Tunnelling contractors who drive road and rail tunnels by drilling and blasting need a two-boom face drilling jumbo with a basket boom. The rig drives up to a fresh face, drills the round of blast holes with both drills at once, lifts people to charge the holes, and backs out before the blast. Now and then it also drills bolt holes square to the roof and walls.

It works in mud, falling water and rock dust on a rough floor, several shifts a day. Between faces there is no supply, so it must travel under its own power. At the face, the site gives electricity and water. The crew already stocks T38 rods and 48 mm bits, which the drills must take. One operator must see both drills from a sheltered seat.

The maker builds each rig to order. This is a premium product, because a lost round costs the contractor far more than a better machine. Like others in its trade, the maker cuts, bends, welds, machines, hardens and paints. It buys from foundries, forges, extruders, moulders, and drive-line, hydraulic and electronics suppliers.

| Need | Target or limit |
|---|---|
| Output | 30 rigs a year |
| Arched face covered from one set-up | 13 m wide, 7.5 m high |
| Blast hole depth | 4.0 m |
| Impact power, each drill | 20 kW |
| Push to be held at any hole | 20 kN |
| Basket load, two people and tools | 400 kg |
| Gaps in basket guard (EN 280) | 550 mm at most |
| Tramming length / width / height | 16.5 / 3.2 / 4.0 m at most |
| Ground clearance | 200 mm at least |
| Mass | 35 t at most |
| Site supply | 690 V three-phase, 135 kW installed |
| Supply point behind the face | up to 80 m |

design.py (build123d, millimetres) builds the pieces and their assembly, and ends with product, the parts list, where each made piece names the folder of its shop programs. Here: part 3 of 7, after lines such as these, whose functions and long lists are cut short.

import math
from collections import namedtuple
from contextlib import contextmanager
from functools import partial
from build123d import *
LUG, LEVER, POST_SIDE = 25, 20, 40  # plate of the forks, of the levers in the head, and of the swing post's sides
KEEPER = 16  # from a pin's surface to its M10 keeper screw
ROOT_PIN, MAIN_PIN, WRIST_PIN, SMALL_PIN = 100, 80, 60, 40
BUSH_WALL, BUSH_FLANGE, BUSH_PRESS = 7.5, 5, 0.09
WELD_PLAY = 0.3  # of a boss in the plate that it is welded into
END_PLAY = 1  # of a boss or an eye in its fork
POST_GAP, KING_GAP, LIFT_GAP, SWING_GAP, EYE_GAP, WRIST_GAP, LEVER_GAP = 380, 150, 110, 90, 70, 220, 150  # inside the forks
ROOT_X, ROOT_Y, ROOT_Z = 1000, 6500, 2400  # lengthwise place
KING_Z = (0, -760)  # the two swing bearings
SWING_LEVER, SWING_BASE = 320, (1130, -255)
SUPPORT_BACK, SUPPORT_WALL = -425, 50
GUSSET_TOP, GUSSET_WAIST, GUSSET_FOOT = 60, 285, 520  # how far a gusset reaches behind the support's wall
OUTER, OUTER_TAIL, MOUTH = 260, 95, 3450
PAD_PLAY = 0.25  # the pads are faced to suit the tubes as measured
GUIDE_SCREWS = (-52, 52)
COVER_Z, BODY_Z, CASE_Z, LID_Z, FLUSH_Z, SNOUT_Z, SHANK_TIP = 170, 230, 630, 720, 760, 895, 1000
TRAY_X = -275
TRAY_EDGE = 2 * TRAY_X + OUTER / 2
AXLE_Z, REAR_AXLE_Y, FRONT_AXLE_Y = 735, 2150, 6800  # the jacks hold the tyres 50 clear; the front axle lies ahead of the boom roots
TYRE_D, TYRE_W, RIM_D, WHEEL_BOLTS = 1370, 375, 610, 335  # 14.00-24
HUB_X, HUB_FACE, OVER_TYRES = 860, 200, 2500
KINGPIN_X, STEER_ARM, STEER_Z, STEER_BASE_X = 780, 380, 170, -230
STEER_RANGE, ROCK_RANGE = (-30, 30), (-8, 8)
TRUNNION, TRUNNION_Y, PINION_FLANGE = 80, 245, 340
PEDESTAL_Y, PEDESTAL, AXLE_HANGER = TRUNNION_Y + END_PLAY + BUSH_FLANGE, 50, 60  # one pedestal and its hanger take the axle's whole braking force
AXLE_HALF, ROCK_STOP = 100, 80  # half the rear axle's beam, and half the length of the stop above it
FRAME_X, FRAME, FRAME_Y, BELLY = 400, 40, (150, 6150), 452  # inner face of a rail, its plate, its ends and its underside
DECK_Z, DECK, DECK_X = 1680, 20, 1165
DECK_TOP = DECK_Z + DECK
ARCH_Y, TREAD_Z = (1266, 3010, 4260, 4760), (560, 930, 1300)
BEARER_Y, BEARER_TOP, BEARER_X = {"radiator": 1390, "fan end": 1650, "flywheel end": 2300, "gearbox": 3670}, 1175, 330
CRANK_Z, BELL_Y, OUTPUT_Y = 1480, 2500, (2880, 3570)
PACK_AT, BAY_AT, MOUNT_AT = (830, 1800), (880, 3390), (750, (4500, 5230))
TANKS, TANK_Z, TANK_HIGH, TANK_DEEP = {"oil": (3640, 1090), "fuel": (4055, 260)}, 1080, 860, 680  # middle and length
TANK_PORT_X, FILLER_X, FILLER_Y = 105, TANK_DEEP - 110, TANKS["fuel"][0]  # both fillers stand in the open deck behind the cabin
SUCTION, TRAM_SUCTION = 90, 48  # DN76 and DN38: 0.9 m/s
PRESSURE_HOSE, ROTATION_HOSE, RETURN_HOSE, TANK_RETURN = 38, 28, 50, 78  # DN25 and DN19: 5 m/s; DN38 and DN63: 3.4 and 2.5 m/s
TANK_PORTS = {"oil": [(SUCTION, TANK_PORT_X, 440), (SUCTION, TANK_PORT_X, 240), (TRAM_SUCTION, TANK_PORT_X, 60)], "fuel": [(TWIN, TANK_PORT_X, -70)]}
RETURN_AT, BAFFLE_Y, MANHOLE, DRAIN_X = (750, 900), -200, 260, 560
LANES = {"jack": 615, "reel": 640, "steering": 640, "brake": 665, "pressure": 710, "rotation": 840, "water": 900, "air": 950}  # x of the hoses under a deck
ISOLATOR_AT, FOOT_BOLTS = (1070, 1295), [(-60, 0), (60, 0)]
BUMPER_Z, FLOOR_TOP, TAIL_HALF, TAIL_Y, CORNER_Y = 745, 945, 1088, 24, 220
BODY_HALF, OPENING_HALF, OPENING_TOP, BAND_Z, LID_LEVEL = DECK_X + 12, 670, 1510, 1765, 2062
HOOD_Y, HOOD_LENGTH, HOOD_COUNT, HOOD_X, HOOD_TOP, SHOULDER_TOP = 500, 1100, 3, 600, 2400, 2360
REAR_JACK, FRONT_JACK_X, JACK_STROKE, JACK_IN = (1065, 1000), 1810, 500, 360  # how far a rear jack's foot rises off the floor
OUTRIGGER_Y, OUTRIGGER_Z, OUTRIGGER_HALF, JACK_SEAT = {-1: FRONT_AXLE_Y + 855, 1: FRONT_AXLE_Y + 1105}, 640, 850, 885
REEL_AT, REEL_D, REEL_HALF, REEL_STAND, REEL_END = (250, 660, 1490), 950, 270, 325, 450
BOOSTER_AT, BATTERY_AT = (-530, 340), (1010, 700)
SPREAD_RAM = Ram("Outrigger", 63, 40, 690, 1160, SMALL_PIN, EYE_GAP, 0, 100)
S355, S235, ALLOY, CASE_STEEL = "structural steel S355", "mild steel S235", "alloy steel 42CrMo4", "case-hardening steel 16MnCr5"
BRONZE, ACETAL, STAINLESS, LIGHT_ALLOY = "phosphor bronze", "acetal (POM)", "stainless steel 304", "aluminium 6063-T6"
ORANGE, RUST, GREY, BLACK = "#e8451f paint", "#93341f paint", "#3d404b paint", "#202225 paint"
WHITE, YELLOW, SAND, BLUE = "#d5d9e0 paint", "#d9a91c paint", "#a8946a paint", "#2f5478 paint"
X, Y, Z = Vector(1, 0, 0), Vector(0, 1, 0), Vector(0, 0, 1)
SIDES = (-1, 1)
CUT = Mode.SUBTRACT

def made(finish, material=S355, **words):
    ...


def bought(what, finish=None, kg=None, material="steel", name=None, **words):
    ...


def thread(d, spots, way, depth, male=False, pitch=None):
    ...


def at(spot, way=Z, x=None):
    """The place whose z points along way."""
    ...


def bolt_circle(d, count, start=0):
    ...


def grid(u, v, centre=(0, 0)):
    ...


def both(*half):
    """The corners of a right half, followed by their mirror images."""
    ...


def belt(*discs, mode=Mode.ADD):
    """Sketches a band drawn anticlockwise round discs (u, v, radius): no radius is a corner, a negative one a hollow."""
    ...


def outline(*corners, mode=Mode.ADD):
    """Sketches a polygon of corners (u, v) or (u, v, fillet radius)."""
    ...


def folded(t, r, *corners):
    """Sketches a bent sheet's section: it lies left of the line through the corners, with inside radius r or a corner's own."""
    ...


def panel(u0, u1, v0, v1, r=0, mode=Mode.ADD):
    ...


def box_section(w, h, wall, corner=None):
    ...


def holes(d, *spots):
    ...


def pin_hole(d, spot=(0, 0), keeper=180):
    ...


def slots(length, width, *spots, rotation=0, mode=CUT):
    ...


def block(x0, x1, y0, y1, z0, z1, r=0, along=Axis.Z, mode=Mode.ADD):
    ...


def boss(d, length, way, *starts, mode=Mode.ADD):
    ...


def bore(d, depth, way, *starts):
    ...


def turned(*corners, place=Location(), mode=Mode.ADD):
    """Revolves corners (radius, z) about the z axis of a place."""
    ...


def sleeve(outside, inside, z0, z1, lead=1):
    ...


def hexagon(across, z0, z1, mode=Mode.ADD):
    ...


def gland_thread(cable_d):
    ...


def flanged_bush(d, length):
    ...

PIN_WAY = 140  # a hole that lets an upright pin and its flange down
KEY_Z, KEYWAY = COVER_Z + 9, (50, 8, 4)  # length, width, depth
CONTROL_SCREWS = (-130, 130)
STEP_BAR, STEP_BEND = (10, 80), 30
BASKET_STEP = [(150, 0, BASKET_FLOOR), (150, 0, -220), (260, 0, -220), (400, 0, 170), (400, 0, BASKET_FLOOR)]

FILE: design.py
@made(ORANGE, S235)
def make_basket_step():
    with BuildPart() as part:
        with BuildLine():
            FilletPolyline(*BASKET_STEP, radius=STEP_BEND)
        with BuildSketch(Plane(BASKET_STEP[0])):
            Rectangle(*STEP_BAR)
        sweep()
    return part.part


@bought("basket control station, 24 V, four levers and emergency stop", YELLOW, 4, "PC")
def make_basket_control():
    with BuildPart() as part:
        block(-145, 145, -70, 70, 0, 8, 10)
        block(-112, 112, -70, 70, 8, 110, 12)
        boss(12, 80, Y, *((x, 70, 60) for x in (-80, -40, 0, 40)))
        boss(40, 30, Y, (85, 70, 60))
        bore(6.6, 8, Z, *((u, 0, 0) for u in CONTROL_SCREWS))
    return part.part


@made(ORANGE, S235)
def make_hose_tray():
    with BuildPart() as part:
        with BuildSketch(Plane.XZ):
            folded(4, 6, (TRAY_EDGE, 90), (TRAY_EDGE, -90), (-OUTER / 2, -90), (-OUTER / 2, 90))
        extrude(amount=2100)
    return part.part


@made(ORANGE)
def make_boom_arch():
    with BuildPart() as part:
        with BuildSketch(Plane.XZ):
            outline((TRAY_EDGE - 20, 90), (TRAY_EDGE - 20, -20), (TRAY_EDGE, -20), (TRAY_EDGE, 90), (TRAY_X - 95, 90), (TRAY_X - 70, 230, 10), (30, 230, 10), (50, OUTER / 2), (105, OUTER / 2), (40, 520, 30), (TRAY_X - 60, 520, 30))
            outline((TRAY_X - 55, 280, 10), (20, 280, 10), (-5, 470, 10), (TRAY_X - 15, 470, 10), mode=CUT)
        extrude(amount=10, both=True)
    return part.part


# ======== Frame, in the carrier's own coordinates

SUPPORT_Y = ROOT_Y + SUPPORT_BACK - SUPPORT_WALL
SUPPORT_Z = (ROOT_Z + KING_Z[1] - KING_GAP / 2 - LUG, ROOT_Z + KING_GAP / 2 + LUG)
FRAME_OUT = FRAME_X + FRAME
SKIRT_Y = 780
ROCK_STOP_Z = round(AXLE_Z + AXLE_HALF / math.cos(math.radians(ROCK_RANGE[1])) + FRAME_OUT * math.tan(math.radians(ROCK_RANGE[1])))
AXLE_PAD_Z, AXLE_BOLTS = 140, grid(68, 170)
AXLE_SEAT_Z, HORN_Y, HORN_WAY = AXLE_Z + AXLE_PAD_Z + FRAME, 5480, (FRONT_AXLE_Y + 650, 1130)
PEDESTAL_BOLTS = grid(65, 30, (0, 355))
JACK_BOLTS, PACK_BOLTS, BAY_BOLTS = grid(75, 75), grid(406 / 2, 349 / 2, (0, 80)), grid(120, 350)  # the motors' feet are IEC 60072, frame 250M
WALL_WAY_Z, LANE_Z, RISER_Y = 2300, 1600, 5760  # hose ways through the support's wall, under the decks, and up through them
VALVE_BANKS, BANK_Z, BANK_SECTIONS, SECTION = {"left": -780, "basket": 0, "right": 780}, 1900, 12, 40
BANK_HALF = BANK_SECTIONS * SECTION / 2
BANK_BOLTS = grid(BANK_HALF + 23, 60)
FLUSHING_AT, FLUSHING_BOLTS = (925, 2120), grid(110, 35)
OIL_COOLER_AT, COOLER_FEET = (5090, 950), grid(235, 60)
LANE_WAY, LANE_MIDDLE = (LANES["air"] - LANES["jack"] + 60, 90), (LANES["air"] + LANES["jack"]) / 2
OUTLET_Y, AIR_WAY = (2580, 2780), (LANES["air"], 2950)  # where the pumps' and the compressor's hoses go down through a deck


def tank_bolts(name):
    return grid(TANKS[name][1] / 2 + 34, TANK_HIGH / 2 - 40)


@made(BLACK)
def make_frame_rail():  # the tongue in its arch is the rear axle's oscillation stop
    arch = [(REAR_AXLE_Y - u, *rest) for u, *rest in both((600, BELLY), (530, 1060, 80), (ROCK_STOP + 90, 1060, 80), (ROCK_STOP, ROCK_STOP_Z, 20))]
    with BuildPart() as part:
        with BuildSketch(Plane.YZ):
            outline((FRAME_Y[0], BUMPER_Z + 14), (SKIRT_Y, BELLY, 36), *arch,
                    (FRAME_Y[1], BELLY), (FRAME_Y[1], SUPPORT_Z[0]), (SUPPORT_Y, SUPPORT_Z[0]), (SUPPORT_Y, DECK_Z), (ARCH_Y[0] - 6, DECK_Z), (ARCH_Y[0] - 6, FLOOR_TOP - DECK), (FRAME_Y[0], FLOOR_TOP - DECK))
            holes(70, (SUPPORT_Y, SUPPORT_Z[0]), (ARCH_Y[0] - 6, FLOOR_TOP - DECK))  # cope holes in the corners that take a plate
            slots(520, 200, (2000, 1450), (2750, 1450), (5200, 1400))
            panel(3200, 3700, 1250, 1500, 90, CUT)
            holes(12, *((OIL_COOLER_AT[0] + u, OIL_COOLER_AT[1] + v) for u, v in COOLER_FEET))
            for name, (y, _) in TANKS.items():
                holes(16, *((y + u, TANK_Z + v) for u, v in tank_bolts(name)))
        extrude(amount=FRAME / 2, both=True)
    return part.part


@made(BLACK)
def make_cross_plate():
    with BuildPart() as part:
        with BuildSketch(Plane.XZ):
            outline(*both((120, AXLE_Z + 120, 100), (120, BELLY + 30), (FRAME_X, BELLY + 30), (FRAME_X, SUPPORT_Z[0] - 30)))
            panel(-280, 280, 1020, 1400, 80, CUT)
        extrude(amount=LUG / 2, both=True)
    return part.part


@made(BLACK)
def make_engine_bearer():
    with BuildPart() as part:
        with BuildSketch():
            Rectangle(2 * FRAME_X, 180)
            holes(20, (-BEARER_X, 0), (BEARER_X, 0))
        extrude(amount=-LUG)
    return part.part


@made(BLACK)
def make_axle_hanger():
    with BuildPart() as part:
        with BuildSketch(Plane.XZ):
            outline(*both((130, 293), (FRAME_X, 305), (FRAME_X, 438)))
            holes(22, *PEDESTAL_BOLTS)
        extrude(amount=AXLE_HANGER / 2, both=True)
    return part.part


@made(BLACK)
def make_axle_pedestal():
    with BuildPart() as part:
        with BuildSketch(Plane.XZ):
            belt((0, 0, 115), (95, 400, 20), (-95, 400, 20))
            holes(TRUNNION + 2 * BUSH_WALL, (0, 0))
            holes(20, *PEDESTAL_BOLTS)
        extrude(amount=PEDESTAL / 2, both=True)
    return part.part


@made("bronze", BRONZE)
def make_axle_bush():
    return flanged_bush(TRUNNION, FRAME)


@made(BLACK)
def make_axle_seat():
    with BuildPart() as part:
        with BuildSketch():
            RectangleRounded(220, 500, 25)
            holes(24, *AXLE_BOLTS)
        extrude(amount=FRAME)
    return part.part


@made(BLACK)
def make_arch_plate():
    with BuildPart() as part:
        with BuildSketch(Plane.XZ):
            panel(FRAME_OUT, DECK_X, BELLY, DECK_Z)
            slots(*LANE_WAY, (LANE_MIDDLE, LANE_Z))
            holes(TANK_RETURN + 12, RETURN_AT)
        extrude(amount=6, both=True)
    return part.part


@made(YELLOW)
def make_tread():
    with BuildPart() as part:
        with BuildSketch():
            Rectangle(200, ARCH_Y[3] - ARCH_Y[2] - 12)
            slots(130, 24, *((0, 70 * k) for k in range(-2, 3)))
        extrude(amount=8)
    return part.part


@made(BLACK)
def make_deck():
    with BuildPart() as part:
        with BuildSketch():
            panel(FRAME_X + 20, DECK_X, ARCH_Y[0] - 26, SUPPORT_Y)
            panel(FRAME_X, FRAME_OUT + SUPPORT_WALL, SUPPORT_Y - GUSSET_WAIST - 70, ROOT_Y, 5, CUT)
            holes(22, *((PACK_AT[0] + u, PACK_AT[1] + v) for u, v in PACK_BOLTS))
            holes(12, *((BAY_AT[0] + u, BAY_AT[1] + v) for u, v in BAY_BOLTS))
            holes(22, *((MOUNT_AT[0], y) for y in MOUNT_AT[1]))
            holes(12, *((ISOLATOR_AT[0] + u, ISOLATOR_AT[1] + v) for u, v in FOOT_BOLTS))
            holes(140, (FRAME_OUT + FILLER_X, FILLER_Y))
            holes(40, AIR_WAY)
            slots(520, 130, (FRAME_OUT + TANK_PORT_X, BAY_AT[1]), rotation=90)
            slots(300, 90, (PACK_AT[0], sum(OUTLET_Y) / 2), rotation=90)
            slots(*LANE_WAY, (LANE_MIDDLE, RISER_Y))
        extrude(amount=DECK / 2, both=True)
    return part.part


HOOD_SCREWS, PANEL_SCREW_Z = (-400, 400), DECK_TOP - 75
HOOD_MIDDLES, BAYS = [HOOD_Y + HOOD_LENGTH * (k + 0.5) for k in range(HOOD_COUNT)], ("rear", "middle", "front")
LOCKER_SCREWS = [(HOOD_Y + 32, FLOOR_TOP + 80), (HOOD_Y + 130, PANEL_SCREW_Z), (ARCH_Y[0] - 80, PANEL_SCREW_Z)]
PANEL_SCREWS = [(y, z) for z in (BELLY + 50, PANEL_SCREW_Z) for y in (ARCH_Y[1] + 120, ARCH_Y[2] - 120)]
COWL_SCREWS = [(HOOD_Y - 38, (FLOOR_TOP + BAND_Z) / 2 + v) for v in (-330, 0, 330)]


@made(BLACK)
def make_sill():
    with BuildPart() as part:
        with BuildSketch(Plane.YZ):
            panel(HOOD_Y + 60, SUPPORT_Y, DECK_TOP - 100, DECK_TOP)
            holes(10, *((y + u, DECK_TOP - 25) for y in HOOD_MIDDLES for u in HOOD_SCREWS), *LOCKER_SCREWS[1:], *PANEL_SCREWS[2:])
        extrude(amount=6, both=True)
    return part.part


@made(BLACK)
def make_lower_sill():
    with BuildPart() as part:
        with BuildSketch(Plane.YZ):
            panel(ARCH_Y[1] - 20, ARCH_Y[3] + 20, BELLY, BELLY + 100)
            holes(10, *PANEL_SCREWS[:2])
        extrude(amount=6, both=True)
    return part.part


@made(BLACK)
def make_cowl_post():
    with BuildPart() as part:
        with BuildSketch(Plane.YZ):
            panel(HOOD_Y - 60, HOOD_Y + 60, FLOOR_TOP, 1980)
            holes(10, *COWL_SCREWS, LOCKER_SCREWS[0])
        extrude(amount=6, both=True)
    return part.part


BOOSTER_BOLTS, BATTERY_BOLTS, BRACKET_BOLTS = grid(115, 115), [(0, -150), (0, 150)], [(75, -45), (75, 45)]


@made(BLACK)
def make_tail_floor():
    with BuildPart() as part:
        with BuildSketch():
            outline(*both((BODY_HALF - 32, FRAME_Y[0]), (BODY_HALF, CORNER_Y), (BODY_HALF, ARCH_Y[0] - 6)))
            for s in SIDES:
                holes(152, (s * REAR_JACK[0], REAR_JACK[1]))
                holes(16, *((s * REAR_JACK[0] + u, REAR_JACK[1] + v) for u, v in JACK_BOLTS))
                holes(12, *((s * BATTERY_AT[0], BATTERY_AT[1] + v) for _, v in BATTERY_BOLTS))
                holes(12, *((REEL_AT[0] + s * (REEL_END + u), REEL_AT[1] + v) for u, v in BRACKET_BOLTS))
            holes(12, *((BOOSTER_AT[0] + u, BOOSTER_AT[1] + v) for u, v in BOOSTER_BOLTS))
        extrude(amount=-DECK)
    return part.part


BUMPER_MITRE = 24


@made(YELLOW)
def make_bumper():
    deep = FRAME_Y[0]
    with BuildPart() as part:
        with BuildSketch(Plane.YZ):
            box_section(deep, FLOOR_TOP - BUMPER_Z, 8)
        extrude(amount=BODY_HALF, both=True)
        with BuildSketch():
            outline(*both((TAIL_HALF, -deep / 2), (TAIL_HALF + deep * math.tan(math.radians(BUMPER_MITRE)), deep / 2)))
        extrude(amount=200, both=True, mode=Mode.INTERSECT)
    return part.part


@made(BLACK)
def make_skirt():
    with BuildPart() as part:
        with BuildSketch(Plane.YZ):
            folded(12, 36, (ARCH_Y[0] + 30, BELLY), (SKIRT_Y, BELLY), (FRAME_Y[0] + 21, BUMPER_Z + 14 - 21 * (BUMPER_Z + 14 - BELLY) / (SKIRT_Y - FRAME_Y[0])))
        extrude(amount=REAR_JACK[0] - 100, both=True)
    return part.part


@made(BLACK)
def make_jack_beam():
    with BuildPart() as part:
        with BuildSketch(Plane.YZ):
            box_section(150, 400, 12)
        extrude(amount=(REAR_JACK[0] - 100 - FRAME_OUT) / 2, both=True)
    return part.part


def jack_sleeve(length):
    with BuildPart() as part:
        with BuildSketch():
            box_section(200, 200, 8)
        extrude(amount=-length)
    return part.part


@made(BLACK)
def make_rear_jack_sleeve():
    return jack_sleeve(FLOOR_TOP - DECK - BELLY + 12)


@made(ORANGE)
def make_front_jack_sleeve():
    return jack_sleeve(JACK_SEAT - DECK - 340)


@made(ORANGE)
def make_jack_flange():
    with BuildPart() as part:
        with BuildSketch():
            RectangleRounded(260, 250, 30)
            holes(152, (0, 0))
            holes(16, *JACK_BOLTS)
        extrude(amount=-DECK)
    return part.part


JACK, JACK_TOP, JACK_DROP, CAP_SCREWS = "hydraulic jack cylinder 125/80 x 500, 210 bar, ball end, middle flange, pilot check valve and pressure switch", 490, FLOOR_TOP, (-45, 45)


@bought(JACK, ORANGE, 58, threads=thread(12, [(u, 0, JACK_TOP) for u in CAP_SCREWS], -Z, 25))
def make_jack_barrel():
    with BuildPart() as part:
        block(-100, 100, -100, 100, 0, 25, 20)
        boss(150, JACK_TOP + 490, Z, (0, 0, -490))
        bore(80.1, 330, Z, (0, 0, -490))
        bore(125, 580, Z, (0, 0, -160))
        bore(17.5, 25, Z, *((u, v, 0) for u, v in JACK_BOLTS))
        bore(12, 25, -Z, *((u, 0, JACK_TOP) for u in CAP_SCREWS))
    return part.part


BALL, BALL_Z, BALL_NECK, BALL_PLAY, JACK_PORT = 80, 54, 52, 0.2, 300  # the foot swivels on the rod's ball
FOOT, FOOT_BOSS, FOOT_KEEPER, FOOT_SCREWS, FOOT_TILT = BALL_Z + 22, 136, (68, 10), bolt_circle(108, 4, 45), 12.5  # the keeper's bore and plate


@made(BLACK)
def make_jack_foot():
    r = (BALL + BALL_PLAY) / 2
    with BuildPart() as part:
        turned((0, 0), (124, 0), (125, 1), (125, 18), (FOOT_BOSS / 2, 48), (FOOT_BOSS / 2, FOOT), (r + 1, FOOT), (r, FOOT - 1), (r, BALL_Z), (0, BALL_Z))
        with Locations((0, 0, BALL_Z)):
            Sphere(r, mode=CUT)
        bore(30, BALL_Z, Z, (0, 0, 0))  # drains the socket
        bore(8, 18, -Z, *((u, v, FOOT) for u, v in FOOT_SCREWS))
    return part.part


@made(BLACK)
def make_foot_keeper():  # two halves close round the ball's neck, and lift the foot with it
    with BuildPart() as part:
        with BuildSketch():
            Circle(FOOT_BOSS / 2)
            holes(FOOT_KEEPER[0], (0, 0))
            holes(9, *FOOT_SCREWS)
            panel(-FOOT_BOSS, 0.5, -FOOT_BOSS, FOOT_BOSS, mode=CUT)
        extrude(amount=FOOT_KEEPER[1])
    return part.part


@bought(JACK, "chrome", 42)
def make_jack_rod():
    ball = BALL_Z - JACK_DROP
    with BuildPart() as part:
        turned((0, ball), (BALL_NECK / 2, ball), (BALL_NECK / 2, ball + 40), (40, ball + 50), (40, -20), (62.45, -20), (62.45, 60), (0, 60))
        with Locations((0, 0, ball)):
            Sphere(BALL / 2)
    return part.part


@made(ORANGE)
def make_jack_guard():
    with BuildPart() as part:
        with BuildSketch():
            box_section(220, 220, 6)
        extrude(amount=JACK_TOP - 1)
        bore(30, 6, X, (-110, 0, JACK_PORT - 1))
    return part.part


@made(ORANGE)
def make_jack_cap():
    with BuildPart() as part:
        with BuildSketch():
            RectangleRounded(240, 240, 30)
            holes(13.5, *((u, 0) for u in CAP_SCREWS))
        extrude(amount=10)
    return part.part


OUTRIGGER, SLIDER = (250, 350, 12), (200, 300, 12)  # box sections
SPREAD_EYE = (FRONT_JACK_X - 205, 270)
SPREAD_BASE_X = SPREAD_EYE[0] - SPREAD_RAM.closed - SPREAD_RAM.stroke


@made(ORANGE)
def make_outrigger_box():
    with BuildPart() as part:
        with BuildSketch(Plane.YZ):
            box_section(*OUTRIGGER)
        extrude(amount=OUTRIGGER_HALF, both=True)
    return part.part


SLIDER_PADS, WEAR_PLATE = (-50, OUTRIGGER_HALF - 110), 200
WEAR_SHIM, PAD_SHIM = 4, 3  # nominal: chosen from 0 to 8 and 0 to 6 for the two tubes as measured


@made(ORANGE)
def make_mouth_doubler():
    with BuildPart() as part:
        with BuildSketch():
            RectangleRounded(WEAR_PLATE + 60, OUTRIGGER[0] - 10, 15)
        extrude(amount=LUG)
    return part.part


@made(ORANGE)
def make_wear_plate(thick=8):  # carries the jack's force from web to web
    with BuildPart() as part:
        with BuildSketch():
            RectangleRounded(WEAR_PLATE, SLIDER[0], 15)
        extrude(amount=thick)
    return part.part


@made(ORANGE)
def make_wear_shim():
    return make_wear_plate(WEAR_SHIM)


@bought("pack of shim washers 26 x 80, in steps of 0.25", "steel", 0.1)
def make_pad_shim():
    with BuildPart() as part:
        boss(80, PAD_SHIM, Z, (0, 0, 0))
        bore(26, PAD_SHIM, Z, (0, 0, 0))
    return part.part


def slider_pads():
    return [((x, s * SLIDER[0] / 2, 0), Y * s) for x in SLIDER_PADS for s in SIDES]


@made(ORANGE)
def make_outrigger_beam():
    with BuildPart() as part:
        with BuildSketch(Plane.YZ.offset(FRONT_JACK_X - 100)):
            box_section(*SLIDER)
        extrude(amount=SLIDER_PADS[0] - WEAR_PLATE / 2 - FRONT_JACK_X + 100)
        for spot, way in slider_pads():
            bore(25, SLIDER[2], -way, spot)
    return part.part


@made("bronze", BRONZE)
def make_outrigger_pad():
    top = (OUTRIGGER[0] - SLIDER[0]) / 2 - OUTRIGGER[2] - PAD_PLAY
    with BuildPart() as part:
        turned((0, -14), (11.5, -14), (12.53, -12), (12.53, PAD_SHIM), (45, PAD_SHIM), (45, top - 2), (43, top), (0, top))
    return part.part


def spread_lug(foot, pinned):
    with BuildPart() as part:
        with BuildSketch(Plane.XZ):
            belt((-60, foot), (70, foot), (0, SPREAD_EYE[1], 55))
            if pinned:
                pin_hole(SMALL_PIN, (0, SPREAD_EYE[1]), 270)
        extrude(amount=LUG / 2, both=True)
    return part.part


@made(ORANGE)
def make_box_lug():
    return spread_lug(OUTRIGGER[1] / 2, True)


@made(ORANGE)
def make_beam_lug():
    return spread_lug(SLIDER[1] / 2, False)


@made(BLACK)
def make_frame_horn():
    back, top = OUTRIGGER_Y[-1] - OUTRIGGER[0] / 2, OUTRIGGER_Z + OUTRIGGER[1] / 2
    with BuildPart() as part:
        with BuildSketch(Plane.YZ):
            outline((HORN_Y, BELLY + 30), (FRONT_AXLE_Y - 400, BELLY + 30), (FRONT_AXLE_Y - 260, AXLE_SEAT_Z), (FRONT_AXLE_Y + 260, AXLE_SEAT_Z), (FRONT_AXLE_Y + 400, BELLY + 30),
                    (back, BELLY + 30), (back, top), (back + 2 * OUTRIGGER[0], top), (back + 2 * OUTRIGGER[0], 1150, 100), (ROOT_Y - 20, SUPPORT_Z[0]), (HORN_Y, SUPPORT_Z[0]))
            slots(150, 100, *((y, OUTRIGGER_Z + SPREAD_EYE[1] + 22) for y in OUTRIGGER_Y.values()), rotation=90)
            holes(140, HORN_WAY)
        extrude(amount=FRAME / 2, both=True)
    return part.part


# ======== Boom support, about the basket boom's swing axis

SUPPORT_HALF, WEB_X = 1230, FRAME_OUT + FRAME / 2


@made(ORANGE)
def make_support_wall():
    with BuildPart() as part:
        with BuildSketch(Plane.XZ):
            panel(-SUPPORT_HALF, SUPPORT_HALF, SUPPORT_Z[0], SUPPORT_Z[1] + 25, 25)
            holes(12, *((x + u, BANK_Z + v) for x in VALVE_BANKS.values() for u, v in BANK_BOLTS))
            holes(12, *((s * FLUSHING_AT[0] + u, FLUSHING_AT[1] + v) for s in SIDES for u, v in FLUSHING_BOLTS))
            slots(370, 130, *((x, WALL_WAY_Z) for x in (-780, -250, 250, 780)))
        extrude(amount=-SUPPORT_WALL)
    return part.part


@made(ORANGE)
def make_support_plate():
    with BuildPart() as part:
        with BuildSketch():
            belt(*both((SUPPORT_HALF, SUPPORT_BACK), (SUPPORT_HALF, -115), (ROOT_X, 0, 95), (ROOT_X - 200, -115), (ROOT_X - 290, -115), (WEB_X + 60, -10), (WEB_X - 35, -10),
                       (290, -115), (200, -115), (0, 0, 95)))
            for x in (-ROOT_X, 0, ROOT_X):
                pin_hole(MAIN_PIN, (x, 0), 270)
            holes(PIN_WAY, SWING_BASE, (-SWING_BASE[0], SWING_BASE[1]))
            holes(PIN_WAY + 30, (0, -SWING_LEVER))
        extrude(amount=LUG / 2, both=True)
    return part.part

@made(ORANGE)
def make_support_strip():
    with BuildPart() as part:
        with BuildSketch(Plane.XZ):
            Rectangle(2 * SUPPORT_HALF - 80, KING_GAP)
        extrude(amount=10, both=True)
    return part.part


@made(ORANGE)
def make_support_web():
    low, high = KING_Z[1] + KING_GAP / 2 + LUG, -KING_GAP / 2 - LUG
    with BuildPart() as part:
        with BuildSketch(Plane.YZ):
            panel(-100, -30, low, high)
        extrude(amount=FRAME / 2, both=True)
    return part.part


@made(ORANGE)
def make_support_gusset():  # its foot goes through the deck, laps the frame rail and stands on the horn
    top, waist, foot = (SUPPORT_Y - reach for reach in (GUSSET_TOP, GUSSET_WAIST, GUSSET_FOOT))
    with BuildPart() as part:
        with BuildSketch(Plane.YZ):
            outline(*((SUPPORT_Y, z) for z in SUPPORT_Z), (top, SUPPORT_Z[1]), (waist, DECK_TOP + 260), (waist, DECK_Z - 30, 150), (foot, DECK_Z - 30), (foot, SUPPORT_Z[0]))
        extrude(amount=SUPPORT_WALL / 2, both=True)
    return part.part


def swing_lug(near, far):
    """Its root reaches this far toward the cylinder, and away from it."""
    with BuildPart() as part:
        with BuildSketch():
            belt((-near, SUPPORT_BACK), (far, SUPPORT_BACK), (0, SWING_BASE[1], 85))
            pin_hole(MAIN_PIN, (0, SWING_BASE[1]), 270)
        extrude(amount=LUG / 2, both=True)
    return part.part


@made(ORANGE)
def make_swing_lug():
    return swing_lug(105, 250)


@made(ORANGE)
def make_basket_swing_lug():
    return swing_lug(90, 90)


# ======== Axles, wheels and drive line

AXLE = "planetary drive axle 20:1 with wet disc service brakes and spring-applied parking brakes"
CROWN_R, BEVEL_RATIO, HUB_RATIO, GEAR_STEP = 139, 3.33, 6, 1.55  # the gearbox has two such steps in top gear
LAY_Z, GEAR_Y, GEAR_D, LAY_D, MESH_GAP = (CRANK_Z + AXLE_Z) / 2, OUTPUT_Y[0] + 300, 330, 476, 0.3
WHEEL_HOLES, SHAFT_HOLES, BELL_HOLES = bolt_circle(WHEEL_BOLTS, 10), bolt_circle(95, 4, 45), bolt_circle(428, 6)


def spindle(spot, way):
    turned((0, -2), (70, -2), (70, 80), (90, 80), (90, 120), (0, 120), place=at(spot, way))


def differential(way):
    turned((0, -TRUNNION_Y), (130, -TRUNNION_Y), (225, -100, 40), (225, 100, 40), (130, TRUNNION_Y), (TRUNNION / 2 - 0.06, TRUNNION_Y), (TRUNNION / 2 - 0.06, 300), (0, 300),
           place=at((0, 0, 0), way))
    turned((0, 100), (50.1, 100), (50.1, 200.1), (30.05, 200.1), (30.05, 300), (0, 300), place=at((0, 0, 0), way), mode=CUT)
    bore(2 * CROWN_R + 2, 117.7, X, (-58.85, 0, 0))


def steering_fork(x, y):
    for s in SIDES:
        z = STEER_Z + s * (EYE_GAP + LUG) / 2 - LUG / 2
        block(x - 50, x + 50, 0, y, z, z + LUG)
        boss(110, LUG, Z, (x, y, z))
    block(x - 40, x + 40, 0, 0.6 * y, STEER_Z - EYE_GAP / 2, STEER_Z + EYE_GAP / 2)
    bore(SMALL_PIN, 200, Z, (x, y, 100))
    bore(10, LUG, -Z, fork_keeper(x, y))


def fork_keeper(x, y):
    return x, y - math.copysign(SMALL_PIN / 2 + KEEPER, y), STEER_Z + EYE_GAP / 2 + LUG


@bought(AXLE, BLACK, 620)
def make_front_axle():
    with BuildPart() as part:
        block(-700, 700, -100, 100, -110, 112, 40, Axis.X)
        differential(-Y)
        for s in SIDES:
            x = s * WEB_X
            turned((0, 620), (110, 620), (170, 700), (170, HUB_X - 1), (0, HUB_X - 1), place=at((0, 0, 0), X * s))
            spindle(X * s * HUB_X, X * s)
            block(x - 105, x + 105, -210, 210, AXLE_PAD_Z - 30, AXLE_PAD_Z, 20)
            bore(26, 30, -Z, *((x + u, v, AXLE_PAD_Z) for u, v in AXLE_BOLTS))
        bore(52, OVER_TYRES, X, (-OVER_TYRES / 2, 0, 0))
    return part.part


@bought(AXLE, BLACK, 540, threads=thread(10, [fork_keeper(STEER_BASE_X, STEER_ARM)], -Z, LUG))
def make_rear_axle():
    with BuildPart() as part:
        block(-560, 560, -AXLE_HALF, AXLE_HALF, -AXLE_HALF, AXLE_HALF, 40, Axis.X)
        block(-KINGPIN_X, KINGPIN_X, -40, 40, -90, 90, 20, Axis.X)
        differential(Y)
        boss(TRUNNION - 0.12, 60, -Y, (0, -240, 0))
        boss(110, 200, Z, *((s * KINGPIN_X, 0, -100) for s in SIDES))
        boss(60, 300, Z, *((s * KINGPIN_X, 0, -150) for s in SIDES))
        block(STEER_BASE_X - 45, STEER_BASE_X + 45, -40, 60, 80, STEER_Z)
        steering_fork(STEER_BASE_X, STEER_ARM)
        bore(52, 2 * KINGPIN_X, X, (-KINGPIN_X, 0, 0))
        for s in SIDES:
            block(s * KINGPIN_X, s * HUB_X, -60, 60, -30, 30, mode=CUT)
    return part.part


@bought(AXLE, BLACK, 70, threads=thread(10, [fork_keeper(0, s * STEER_ARM) for s in SIDES], -Z, LUG))
def make_steering_knuckle():
    with BuildPart() as part:
        for s in SIDES:
            block(-60, 70, -60, 60, s * 100.2, s * 160, 25)
            steering_fork(0, s * STEER_ARM)
        boss(340, 19, X, (60, 0, 0))
        spindle((HUB_X - KINGPIN_X, 0, 0), X)
        bore(60.1, 302, Z, (0, 0, -151))
        bore(42, 300, X, (0, 0, 0))
    return part.part


@bought(AXLE, BLACK, 115, threads=thread(20, [(u, v, HUB_FACE) for u, v in WHEEL_HOLES], -Z, 30))
def make_wheel_hub():
    with BuildPart() as part:
        turned((70.05, 0), (150, 0), (150, HUB_FACE - 30), (195, HUB_FACE - 30), (195, HUB_FACE), (140, HUB_FACE), (140, HUB_FACE + 20), (130, 330, 20), (50, 330), (45, 345), (0, 345),
               (0, 120.1), (90.1, 120.1), (90.1, 79.9), (70.05, 79.9))
        boss(40, 195, Z, (0, 0, KINGPIN_X - HUB_X + 10))
        with Locations((0, 0, KINGPIN_X - HUB_X)):
            Sphere(25 + MESH_GAP, mode=CUT)
        bore(20, 30, -Z, *((u, v, HUB_FACE) for u, v in WHEEL_HOLES))
    return part.part


@bought(AXLE, "steel", 65)
def make_axle_shaft():
    with BuildPart() as part:
        Cylinder(22, 2 * KINGPIN_X)
        with Locations(*((0, 0, s * KINGPIN_X) for s in SIDES)):
            Sphere(25)
        Sphere(CROWN_R, -25, 25)
    return part.part


def shaft_flange(z, way):
    boss(116, 16, -way, (0, 0, z))
    bore(10, 16, -way, *((u, v, z) for u, v in SHAFT_HOLES))


@bought("companion flange 116 mm, for the axle's 60 mm splined pinion", "steel", 1, threads=thread(10, [(u, v, PINION_FLANGE) for u, v in SHAFT_HOLES], -Z, 16))
def make_pinion_flange():
    with BuildPart() as part:
        shaft_flange(PINION_FLANGE, Z)
        bore(59.94, 16, -Z, (0, 0, PINION_FLANGE))
    return part.part


@bought(AXLE, "steel", 8)
def make_axle_pinion():
    with BuildPart() as part:
        turned((0, 120), (50, 120), (50, 200), (30, 200), (30, PINION_FLANGE), (0, PINION_FLANGE))
        Sphere(CROWN_R + MESH_GAP, mode=CUT)
    return part.part


WHEEL, TYRE_Z = "wheel 10.00-24 with heavy-ply tyre 14.00-24, tyre and rim rated for 12.5 t at 12 km/h", OVER_TYRES / 2 - TYRE_W / 2 - HUB_X


@bought(WHEEL, ORANGE, 95)
def make_wheel_rim():
    r, z = RIM_D / 2, TYRE_Z
    with BuildPart() as part:
        turned((140.3, HUB_FACE), (r - 12, HUB_FACE), (r - 12, z - 152), (r + 40, z - 152), (r + 40, z - 140), (r, z - 140), (r, z + 140), (r + 40, z + 140), (r + 40, z + 152),
               (r - 12, z + 152), (r - 12, HUB_FACE + 15), (140.3, HUB_FACE + 15))
        bore(22, 15, Z, *((u, v, HUB_FACE) for u, v in WHEEL_HOLES))
    return part.part


@bought(WHEEL, "black rubber", 170, "rubber NR")
def make_tyre():
    r, half, lugs = RIM_D / 2, TYRE_W / 2, 18
    with BuildPart() as part:
        turned(*((u, s * v, f) for s in SIDES for u, v, f in [(r, 140, 0), (r + 40, 140, 0), (r + 110, half, 60), (TYRE_D / 2, half, 70)][::-s]))
        for s in SIDES:
            with BuildSketch(Plane.XY.offset(s * 30)):
                with PolarLocations(TYRE_D / 2, lugs, s * 90 / lugs):
                    Rectangle(70, 75)
            extrude(amount=s * half, mode=CUT)
    return part.part


@made(BLACK)
def make_track_rod():
    with BuildPart() as part:
        with BuildSketch():
            belt((KINGPIN_X, 0, 52), (KINGPIN_X - 150, 125, -100), (150 - KINGPIN_X, 125, -100), (-KINGPIN_X, 0, 52), (150 - KINGPIN_X, -125, -100), (KINGPIN_X - 150, -125, -100))
            holes(SMALL_PIN + 15, (-KINGPIN_X, 0), (KINGPIN_X, 0))
        extrude(amount=FRAME / 2, both=True)
    return part.part


@made("bronze", BRONZE)
def make_track_rod_bush():
    with BuildPart() as part:
        sleeve(SMALL_PIN + 2 * BUSH_WALL + 0.06, SMALL_PIN, (END_PLAY - EYE_GAP) / 2, (EYE_GAP - END_PLAY) / 2)
    return part.part


def propeller_shaft(length):
    with BuildPart() as part:
        boss(66, length, Z, (0, 0, 0))
        for z, way in ((0, Z), (length, -Z)):
            boss(116, 8, way, (0, 0, z))
            bore(11, 8, way, *((u, v, z) for u, v in SHAFT_HOLES))
            block(-55, 55, -18, 18, z + way.Z * 8, z + way.Z * 90, 12, Axis.X)
            block(-18, 18, -55, 55, z + way.Z * 45, z + way.Z * 130, 12, Axis.Y)
    return part.part


@bought("propeller shaft 390 mm, SAE 1410 flanges", BLACK, 11)
def make_rear_propeller_shaft():
    return propeller_shaft(OUTPUT_Y[0] - REAR_AXLE_Y - PINION_FLANGE)


@bought("propeller shaft 2890 mm, SAE 1410 flanges", BLACK, 31)
def make_front_propeller_shaft():
    return propeller_shaft(FRONT_AXLE_Y - PINION_FLANGE - OUTPUT_Y[1])


def engine_foot(y):
    block(-BEARER_X - 40, BEARER_X + 40, y - 60, y + 60, BEARER_TOP, BEARER_TOP + 20, 15)
    bore(22, 20, Z, *((s * BEARER_X, y, BEARER_TOP) for s in SIDES))


ENGINE = "four-cylinder diesel motor 110 kW, 580 N m, with 24 V starter, alternator, CAN control unit and a fuel valve that shuts without current, SAE 3 housing"
ENGINE_PLUGS, FUEL_VALVE = [(200, y, 1660) for y in (2260, 2200)], (250, 2290, 1380)  # the console's and the safety relay's


@bought(ENGINE, "#5b6068 paint", 430, threads=thread(10, [(u, BELL_Y, CRANK_Z + v) for u, v in BELL_HOLES], -Y, 20))
def make_diesel_engine():
    with BuildPart() as part:
        block(-190, 190, 1590, 2380, BEARER_TOP + 10, 1520, 50, Axis.Y)
        block(-150, 150, 1610, 2360, 1500, 1880, 20, Axis.Y)
        block(-115, 115, 1640, 2330, 1850, 1985, 35, None)
        boss(110, 620, Y, (-200, 1680, 1800), (200, 1680, 1800))  # manifolds
        boss(190, 170, Y, (-235, 1900, 1700))  # turbocharger
        boss(130, 260, Y, (235, 1950, 1430), (205, 1720, 1620))  # starter and alternator
        block(140, ENGINE_PLUGS[0][0], 2050, 2300, 1560, 1720, 10, Axis.X)  # control unit
        boss(50, 70, -X, FUEL_VALVE)
        for d, y in ((50, 2330), (16, 2270)):  # oil filler and dipstick, led toward the left service door
            boss(d, 480, Vector(-0.6, 0.3, 0.8).normalized(), (-130, y, 1540))
        turned((0, 1505), (270, 1505), (270, 1535), (60, 1545), (60, 1620), (0, 1620), place=at((0, 0, 1640), Y))
        turned((0, 2350), (180, 2350), (228, 2420), (228, BELL_Y), (0, BELL_Y), place=at((0, 0, CRANK_Z), Y))
        for end in ("fan end", "flywheel end"):
            engine_foot(BEARER_Y[end])
        bore(10, 20, -Y, *((u, BELL_Y, CRANK_Z + v) for u, v in BELL_HOLES))
        bore(80.1, 850, -Y, (0, BELL_Y, CRANK_Z))
        bore(362, 50.2, -Y, (0, BELL_Y - 19.9, CRANK_Z))
    return part.part


@bought(ENGINE, "steel", 65)
def make_crankshaft():
    with BuildPart() as part:
        turned((0, -849), (40, -849), (40, -70), (180, -70), (180, -20), (40, -20), (40, 0), (0, 0))
        hexagon(41, -62, 0, CUT)
    return part.part


@bought("radiator and charge-air cooler for 110 kW", BLACK, 60, "aluminium")
def make_radiator():
    y = BEARER_Y["radiator"]
    with BuildPart() as part:
        block(-295, 295, y - 70, y + 90, BEARER_TOP + 10, 2000, 25, Axis.Y)
        block(-260, 260, y - 70, y - 55, 1290, 1920, mode=CUT)
        engine_foot(y)
    return part.part


GEARBOX = "powershift gearbox with torque converter, drop box, 60 l/min tramming pump and a 24 V shift valve that falls to neutral, SAE 3"
SHIFT_PLUGS = [(x, OUTPUT_Y[1] - 10, 1660) for x in (-32, 40)]  # the console's and the safety relay's


@bought(GEARBOX, "#5b6068 paint", 300)
def make_gearbox():
    with BuildPart() as part:
        turned((0, BELL_Y), (228, BELL_Y), (228, BELL_Y + 8), (190, BELL_Y + 8), (190, 2720), (140, 2850), (140, 2960), (0, 2960), place=at((0, 0, CRANK_Z), Y))
        block(-250, 250, OUTPUT_Y[0] + 70, OUTPUT_Y[1] - 70, AXLE_Z - 180, 1750, 160, Axis.Y)
        block(-180, 180, OUTPUT_Y[1] - 80, BEARER_Y["gearbox"], BEARER_TOP + 10, 1600, 40, Axis.Y)
        block(-70, 70, OUTPUT_Y[1] - 80, SHIFT_PLUGS[0][1], 1590, 1720, 10, Axis.Y)  # shift valve
        engine_foot(BEARER_Y["gearbox"])
        bore(11, 8, Y, *((u, BELL_Y, CRANK_Z + v) for u, v in BELL_HOLES))
        bore(60.1, 700, Y, (0, OUTPUT_Y[0], AXLE_Z))
        bore(60.1, GEAR_Y + 161 - BELL_Y, Y, (0, BELL_Y, CRANK_Z))
        bore(60.1, 242, Y, (0, GEAR_Y - 81, LAY_Z))
        bore(GEAR_D + 4, 80.2, Y, *((0, GEAR_Y - 0.1, z) for z in (AXLE_Z, CRANK_Z)))
        bore(LAY_D + 4, 100.2, Y, (0, GEAR_Y - 10.1, LAY_Z))
    return part.part


@bought(GEARBOX, "steel", 55)
def make_gearbox_input():
    with BuildPart() as part:
        hexagon(40.9, -60, 0)
        boss(60, GEAR_Y + 160 - BELL_Y, Z, (0, 0, 0))
        boss(GEAR_D, 80, Z, (0, 0, GEAR_Y - BELL_Y))
    return part.part


@bought(GEARBOX, "steel", 80)
def make_gearbox_layshaft():
    with BuildPart() as part:
        boss(60, 240, Z, (0, 0, -80))
        root = CRANK_Z - LAY_Z - GEAR_D / 2 - MESH_GAP
        turned((0, -10), (LAY_D / 2, -10), (LAY_D / 2, -MESH_GAP), (root, -MESH_GAP), (root, 80 + MESH_GAP), (LAY_D / 2, 80 + MESH_GAP), (LAY_D / 2, 90), (0, 90))
    return part.part


OUTPUT_LENGTH = OUTPUT_Y[1] - OUTPUT_Y[0]


@bought(GEARBOX, "steel", 55, threads=thread(10, [(u, v, 0) for u, v in SHAFT_HOLES], Z, 16) + thread(10, [(u, v, OUTPUT_LENGTH) for u, v in SHAFT_HOLES], -Z, 16))
def make_gearbox_output():
    with BuildPart() as part:
        boss(60, OUTPUT_LENGTH, Z, (0, 0, 0))
        boss(GEAR_D, 80, Z, (0, 0, GEAR_Y - OUTPUT_Y[0]))
        shaft_flange(0, -Z)
        shaft_flange(OUTPUT_LENGTH, Z)
    return part.part


# ======== Power packs, tanks and switchgear

PACK_Z, PACK_FLANGE, PUMP_HOLES = 250, 560, bolt_circle(162, 4, 45)  # IEC 250, SAE C
PUMP_INLET = (PACK_AT[0] - FRAME_OUT - TANK_PORT_X, 0, 330)


@bought("three-phase motor 55 kW 690 V 58 A, IEC 250M, with thermistors, bell housing and coupling", BLUE, 420, threads=thread(12, [(u, PACK_FLANGE, PACK_Z + v) for u, v in PUMP_HOLES], -Y, 25))
def make_power_pack_motor():
    with BuildPart() as part:
        turned((0, -450), (172, -450, 40), (172, -320), (205, -310), (205, 310), (172, 320), (172, 420), (225, 420), (225, 450), (115, PACK_FLANGE), (0, PACK_FLANGE), place=at((0, 0, PACK_Z), Y))
        with BuildSketch(Plane.XZ):
            with Locations((0, PACK_Z)), PolarLocations(215, 20):
                Rectangle(40, 10)
        extrude(amount=290, both=True)
        block(-240, 240, -135, 295, 0, 25, 20)
        block(-120, 120, -120, 280, 20, 100)
        block(-110, 110, -20, 240, PACK_Z + 160, PACK_Z + 330, 20)
        bore(24, 25, Z, *((u, v, 0) for u, v in PACK_BOLTS))
        bore(12, 25, -Y, *((u, PACK_FLANGE, PACK_Z + v) for u, v in PUMP_HOLES))
    return part.part


@bought("power-limited variable piston pump 148 l/min 230 bar with tandem rotation pump 81 l/min and 3 inch inlet elbow, SAE C", BLACK, 79)
def make_hydraulic_pump():
    with BuildPart() as part:
        block(-80, 80, -80, 80, 0, 16, 18)
        boss(120, 120, Z, (0, 0, 0))
        block(-40, 40, -125, 125, 110, 330, 25)
        boss(SUCTION, PUMP_INLET[0], X, (0, 0, 225))
        boss(SUCTION + 10, 165, -Z, PUMP_INLET)
        block(-105, 105, -40, 40, 130, 320, 25)
        boss(125, 460, Z, (0, 0, 20))
        bore(13.5, 16, Z, *((u, v, 0) for u, v in PUMP_HOLES))
    return part.part


@bought("screw compressor 7.5 kW 690 V, 1 m3/min at 8 bar, with receiver and shank lubricator", BLUE, 170)
def make_compressor():
    with BuildPart() as part:
        block(-190, 190, -370, 370, 0, 12, 20)
        block(-180, 180, -300, 60, 12, 380, 25, Axis.Y)
        turned((0, 10), (120, 10), (120, 520, 70), (0, 520), place=Pos(0, 185, 0))
        bore(13.5, 12, Z, *((u, v, 0) for u, v in BAY_BOLTS))
    return part.part


@bought("multistage water booster pump 11 kW 690 V, 200 l/min at 15 bar", "#34373d paint", 140, "stainless steel")
def make_water_booster():
    with BuildPart() as part:
        block(-135, 135, -135, 135, 0, 12, 15)
        turned((0, 12), (110, 12), (110, 150), (80, 160), (80, 480), (130, 500), (130, 930, 35), (0, 930))
        boss(70, 400, X, (-150, 0, 95))
        boss(110, 110, Y, (230, -60, 95))
        bore(13.5, 12, Z, *((u, v, 0) for u, v in BOOSTER_BOLTS))
    return part.part


@bought("lead battery 12 V 145 Ah in a bolt-down case, with fuse", "black plastic", 42, "PP")
def make_battery():
    with BuildPart() as part:
        block(-120, 120, -170, 170, 0, 12, 15)
        block(-120, 120, -125, 125, 12, 330, 12)
        boss(20, 20, Z, (-70, 0, 330), (70, 0, 330))
        bore(13.5, 12, Z, *((u, v, 0) for u, v in BATTERY_BOLTS))
    return part.part


def small_foot(half):
    block(-80, 80, -half, half, 0, 12, 10)
    bore(13.5, 12, Z, *((u, v, 0) for u, v in FOOT_BOLTS))


@bought("battery isolator switch 24 V 300 A, lockable, IP67", "red plastic", 0.9, "PA6")
def make_battery_isolator():
    with BuildPart() as part:
        small_foot(35)
        block(-40, 40, -35, 35, 12, 100, 8)
        block(-38, 38, -8, 8, 100, 128, 6)
    return part.part


@bought("load-sensing proportional valve bank, twelve sections, two inlets, 24 V CAN, 250 bar, with relief valve", "blackened steel", 66)
def make_valve_bank():
    with BuildPart() as part:
        block(-BANK_HALF - 43, BANK_HALF + 43, -80, 80, 0, 12, 10)
        block(-BANK_HALF, BANK_HALF, -75, 75, 12, 140, 6)
        block(-32, 32, -32, 32, 130, 300, 8)  # return elbow
        boss(34, 70, -Y, *((SECTION * (k + 0.5) - BANK_HALF, -75, 70) for k in range(BANK_SECTIONS)))
        bore(13.5, 12, Z, *((u, v, 0) for u, v in BANK_BOLTS))
    return part.part


@bought("water and air valve set for one rock drill, 25 bar, two 24 V 0.5 A solenoids, with flow and pressure guards", "brass", 9, "brass")
def make_flushing_valve():
    with BuildPart() as part:
        block(-130, 130, -55, 55, 0, 12, 10)
        block(-90, 90, -60, 60, 12, 140, 6)
        boss(36, 45, Z, *((s * 66, 30, 140) for s in SIDES))
        bore(13.5, 12, Z, *((u, v, 0) for u, v in FLUSHING_BOLTS))
    return part.part


@bought("water-cooled oil cooler 60 kW with 10 micron return filter, 500 l/min", BLACK, 95)
def make_oil_cooler():
    with BuildPart() as part:
        block(-255, 255, -80, 80, 0, 12, 10)
        block(-210, 210, -130, 130, 12, 500, 20)
        boss(200, 200, Z, (0, 0, 500))
        bore(13.5, 12, Z, *((u, v, 0) for u, v in COOLER_FEET))
    return part.part


def tank_back(name):
    with BuildPart() as part:
        with BuildSketch(Plane.YZ):
            RectangleRounded(TANKS[name][1] + 124, TANK_HIGH + 40, 20)
            holes(17.5, *tank_bolts(name))
        extrude(amount=10)
    return part.part


FILLERS, MANHOLE_SCREWS = {name: y - FILLER_Y for name, (y, _) in TANKS.items()}, bolt_circle(MANHOLE + 40, 8)


def tank_shell(name):
    with BuildPart() as part:
        with BuildSketch(Plane.XZ):
            folded(6, 12, (10, -TANK_HIGH / 2), (TANK_DEEP, -TANK_HIGH / 2), (TANK_DEEP, TANK_HIGH / 2), (10, TANK_HIGH / 2))
        extrude(amount=TANKS[name][1] / 2, both=True)
        for d, u, v in [(50, FILLER_X, FILLERS[name]), *TANK_PORTS[name]]:
            bore(d + 1, 6, -Z, (u, v, TANK_HIGH / 2))
        bore(6, 6, -Z, *((FILLER_X, FILLERS[name] + v, TANK_HIGH / 2) for v in GUIDE_SCREWS))
        bore(24, 6, Z, (DRAIN_X, 0, -TANK_HIGH / 2))
        if name == "oil":
            bore(MANHOLE, 6, -X, (TANK_DEEP, 0, 0))
            bore(6, 6, -X, *((TANK_DEEP, u, v) for u, v in MANHOLE_SCREWS))
    return part.part


@made(GREY, S235)
def make_oil_tank_back():
    return tank_back("oil")


@made(GREY, S235)
def make_fuel_tank_back():
    return tank_back("fuel")


@made(GREY, S235)
def make_oil_tank_shell():
    return tank_shell("oil")


@made(GREY, S235)
def make_fuel_tank_shell():
    return tank_shell("fuel")


TANK_INSIDE = (TANK_DEEP - 6 - WELD_PLAY / 2, TANK_HIGH / 2 - 6 - WELD_PLAY / 2)


def tank_end(*ports):
    deep, half = TANK_INSIDE
    with BuildPart() as part:
        with BuildSketch(Plane.XZ):
            outline((10, -half), (deep, -half, 13), (deep, half, 13), (10, half))
            if ports:
                holes(TANK_RETURN + 1, *ports)
        extrude(amount=3, both=True)
    return part.part


@made(GREY, S235)
def make_tank_end():
    return tank_end()


@made(GREY, S235)
def make_tank_return_end():  # the oil comes back under its own level
    return tank_end((RETURN_AT[0] - FRAME_OUT, RETURN_AT[1] - TANK_Z))


@made(GREY, S235)
def make_tank_baffle():  # between the return and the suctions: the oil rises over it and sheds its air
    deep, half = TANK_INSIDE
    with BuildPart() as part:
        with BuildSketch(Plane.XZ):
            outline((10, 60 - half), (70, -half), (deep - 60, -half), (deep, 60 - half), (deep, 100), (10, 100))
        extrude(amount=3, both=True)
    return part.part


@bought("tank cleaning cover 330 with seal", "aluminium", 2.2, "aluminium")
def make_cleaning_cover():
    with BuildPart() as part:
        turned((0, 0), (MANHOLE / 2 + 35, 0), (MANHOLE / 2 + 35, 8), (MANHOLE / 2, 8), (MANHOLE / 2 - 20, 12), (0, 12))
        bore(6.6, 8, Z, *((u, v, 0) for u, v in MANHOLE_SCREWS))
    return part.part


@bought("weld-on drain boss with magnetic plug G3/4", "steel", 0.35)
def make_drain_plug():
    with BuildPart() as part:
        boss(48, 20, Z, (0, 0, 0))
        hexagon(32, 20, 32)
    return part.part


@bought("filler breather with a 230 mm neck, level and temperature switch", "zinc steel", 1.2)
def make_tank_filler():
    neck = DECK_TOP + 40 - TANK_Z - TANK_HIGH / 2
    with BuildPart() as part:
        turned((0, -100), (25, -100), (25, 0), (62, 0), (62, 6), (28, 6), (28, neck), (40, neck), (40, neck + 40, 8), (0, neck + 40))
        bore(6.6, 6, Z, *((0, v, 0) for v in GUIDE_SCREWS))
    return part.part


CABINET, CABINET_BACK = (360, 620, 560), -180  # depth, length, height
SWITCHGEAR = {"Main breaker": [(-200, 420)], "Contactor": [(-210, 160), (-70, 160)], "Motor starter": [(70, 160), (210, 160)], "Power supply": [(10, 420)], "Safety relay": [(210, 420)]}
GEAR_SIZES = {"Main breaker": (140, 130), "Contactor": (100, 140), "Motor starter": (55, 130), "Power supply": (200, 160), "Safety relay": (60, 115)}
CABINET_MIDDLE, CABINET_RAIL, RAIL_SCREWS = CABINET[2] / 2 + 12, 30, (-160, 0, 160)
CABINET_RAIL_Z, SIDE_SCREWS = [CABINET_MIDDLE + s * (CABINET[2] - CABINET_RAIL) / 2 for s in SIDES], [CABINET_MIDDLE + 210 * k for k in (-1, 0, 1)]
CABINET_SCREWS = [(s * (CABINET[1] / 2 - 6), z) for s in SIDES for z in SIDE_SCREWS] + [(y, z) for y in RAIL_SCREWS for z in CABINET_RAIL_Z]
GEAR_SCREWS, HANDLE_AT, HANDLE_SCREWS = (-95, 95), SWITCHGEAR["Main breaker"][0], (-48, 48)
CABINET_GASKET, CABINET_FRONT = 4, 3.2 - CABINET_BACK  # the door squeezes its gasket by 20%
EARTH_STUD, DUCT_X, GLAND_PLATE = (-105, 290), 45, 8
CABINET_WAYS = {  # cable: its unit and which of them, its diameter, the side that it leaves by, its place across the gland plate, and its height
    "mains": ("Main breaker", 0, 36, -1, 27, 455), "right pack": ("Contactor", 0, 28, -1, 27, 120), "left pack": ("Contactor", 1, 28, -1, 27, 198),
    "compressor": ("Motor starter", 0, 14, -1, -30, 176), "booster": ("Motor starter", 1, 14, -1, -30, 141), "batteries": ("Power supply", 0, 16, -1, 27, 385),
    "lamps": ("Power supply", 0, 8, -1, -15, 378), "stops": ("Safety relay", 0, 8, -1, -34, 405), "engine stop": ("Safety relay", 0, 8, -1, -34, 432),
    "console": ("Power supply", 0, 14, 1, 27, 385), "console stops": ("Safety relay", 0, 12, 1, 27, 445), "gearbox stop": ("Safety relay", 0, 8, 1, -27, 410)}


@made(WHITE, S235)
def make_cabinet_base():
    with BuildPart() as part:
        with BuildSketch():
            RectangleRounded(CABINET[0] + 30, 740, 20)
            holes(13.5, *BAY_BOLTS)
        extrude(amount=12)
    return part.part


@made(WHITE, S235)
def make_cabinet_shell():
    with BuildPart() as part:
        with BuildSketch(Plane.XZ):
            folded(6, 6, (CABINET_BACK, 12), (CABINET_BACK, 12 + CABINET[2]), (-CABINET_BACK, 12 + CABINET[2]))
        extrude(amount=CABINET[1] / 2 + 8, both=True)
        bore(6, 6, -X, *((CABINET_BACK, y, z + v) for spots in SWITCHGEAR.values() for y, z in spots for v in GEAR_SCREWS))
        bore(11, 6, -X, (CABINET_BACK, *EARTH_STUD))
    return part.part


@made(WHITE, S235)
def make_cabinet_side():
    with BuildPart() as part:
        with BuildSketch(Plane.XZ):
            outline((CABINET_BACK, 12), (-CABINET_BACK, 12), (-CABINET_BACK, 12 + CABINET[2]), (CABINET_BACK, 12 + CABINET[2], 6.5))
            panel(DUCT_X - 55, DUCT_X + 55, 90, 495, 20, CUT)
        extrude(amount=6, both=True)
        bore(6, 20, -X, *((-CABINET_BACK, 0, z) for z in SIDE_SCREWS))
    return part.part


def gland_plate(side):
    with BuildPart() as part:
        with BuildSketch(Plane.XZ):
            panel(DUCT_X - 75, DUCT_X + 75, 70, 515, 20)
            for *_, d, leaves, u, z in CABINET_WAYS.values():
                if leaves == side:
                    holes(gland_thread(d), (DUCT_X + u, z))
        extrude(amount=GLAND_PLATE / 2, both=True)
    return part.part


@made(WHITE, S235)
def make_rear_gland_plate():
    return gland_plate(-1)


@made(WHITE, S235)
def make_front_gland_plate():
    return gland_plate(1)


@made(WHITE, S235)
def make_cabinet_rail():  # with the sides, a closed frame for the gasket
    with BuildPart() as part:
        with BuildSketch(Plane.YZ):
            Rectangle(CABINET[1] - 24, CABINET_RAIL)
            holes(6, *((y, 0) for y in RAIL_SCREWS))
        extrude(amount=-12)
    return part.part


def cabinet_face():
    panel(-CABINET[1] / 2 - 8, CABINET[1] / 2 + 8, 14, CABINET[2] + 18, 8)
    holes(6.6, *CABINET_SCREWS)


@made(WHITE, S235)
def make_cabinet_door():
    with BuildPart() as part:
        with BuildSketch(Plane.YZ):
            cabinet_face()
            holes(6.6, EARTH_STUD, *((HANDLE_AT[0], HANDLE_AT[1] + v) for v in HANDLE_SCREWS))
            holes(30, HANDLE_AT)
        extrude(amount=3)
    return part.part


@made("black rubber", "rubber NBR")
def make_cabinet_gasket():
    with BuildPart() as part:
        with BuildSketch(Plane.YZ):
            cabinet_face()
            panel(18 - CABINET[1] / 2, CABINET[1] / 2 - 18, CABINET_RAIL_Z[0] + 12, CABINET_RAIL_Z[1] - 12, 8, CUT)
        extrude(amount=-CABINET_GASKET)
    return part.part


@bought("door-coupled rotary handle for the main breaker, lockable, with door interlock and seal, IP65", "red plastic", 0.35, "PA6")
def make_breaker_handle():
    with BuildPart() as part:
        block(-38, 38, -60, 60, 0, 8, 8)
        boss(62, 26, Z, (0, 0, 0))
        block(-28, 85, -11, 11, 24, 46, 8)
        bore(12.2, 20, Z, (0, 0, 0))
        bore(6.6, 8, Z, *((0, v, 0) for v in HANDLE_SCREWS))
    return part.part


def switchgear(name):
    wide, deep = GEAR_SIZES[name]
    with BuildPart() as part:
        block(-wide / 2, wide / 2, -108, 108, 0, 8)
        block(-wide / 2, wide / 2, -80, 80, 8, deep - 25, 4)
        block(4 - wide / 2, wide / 2 - 4, -45, 45, deep - 25, deep, 4)
        bore(6.6, 8, Z, *((0, v, 0) for v in GEAR_SCREWS))
        if name == "Main breaker":  # its shaft reaches through the door
            boss(12, CABINET_FRONT - CABINET_BACK + 20, Z, (0, 0, 0))
    return part.part


bought("circuit breaker 690 V 160 A, set to 145 A, with earth-leakage, phase-order and undervoltage trip and extension shaft", "black plastic", 4, "PA6-GF30 V0", "Main breaker")(partial(switchgear, "Main breaker"))
bought("motor starter 690 V 80 A, 24 V coil, with overload relay", "grey plastic", 2.5, "PA6-GF30 V0", "Contactor")(partial(switchgear, "Contactor"))
bought("motor starter 690 V 16 A, 24 V coil, with its own breaker: overload 9 to 14 A, short circuit 200 A", "grey plastic", 0.9, "PA6-GF30 V0", "Motor starter")(partial(switchgear, "Motor starter"))
bought("fused transformer and battery charger 690 V to 24 V 63 A", "aluminium", 16, "steel", "Power supply")(partial(switchgear, "Power supply"))
bought("two-channel safety relay 24 V with four outputs", "yellow plastic", 0.5, "PA6-GF30 V0", "Safety relay")(partial(switchgear, "Safety relay"))


# ======== Cable reel, along its own z

REEL_CORE, REEL_KEY, BEARING_BOLTS = 406.4, REEL_END - (KEY_Z - COVER_Z), grid(71.5, 71.5)  # UCF212
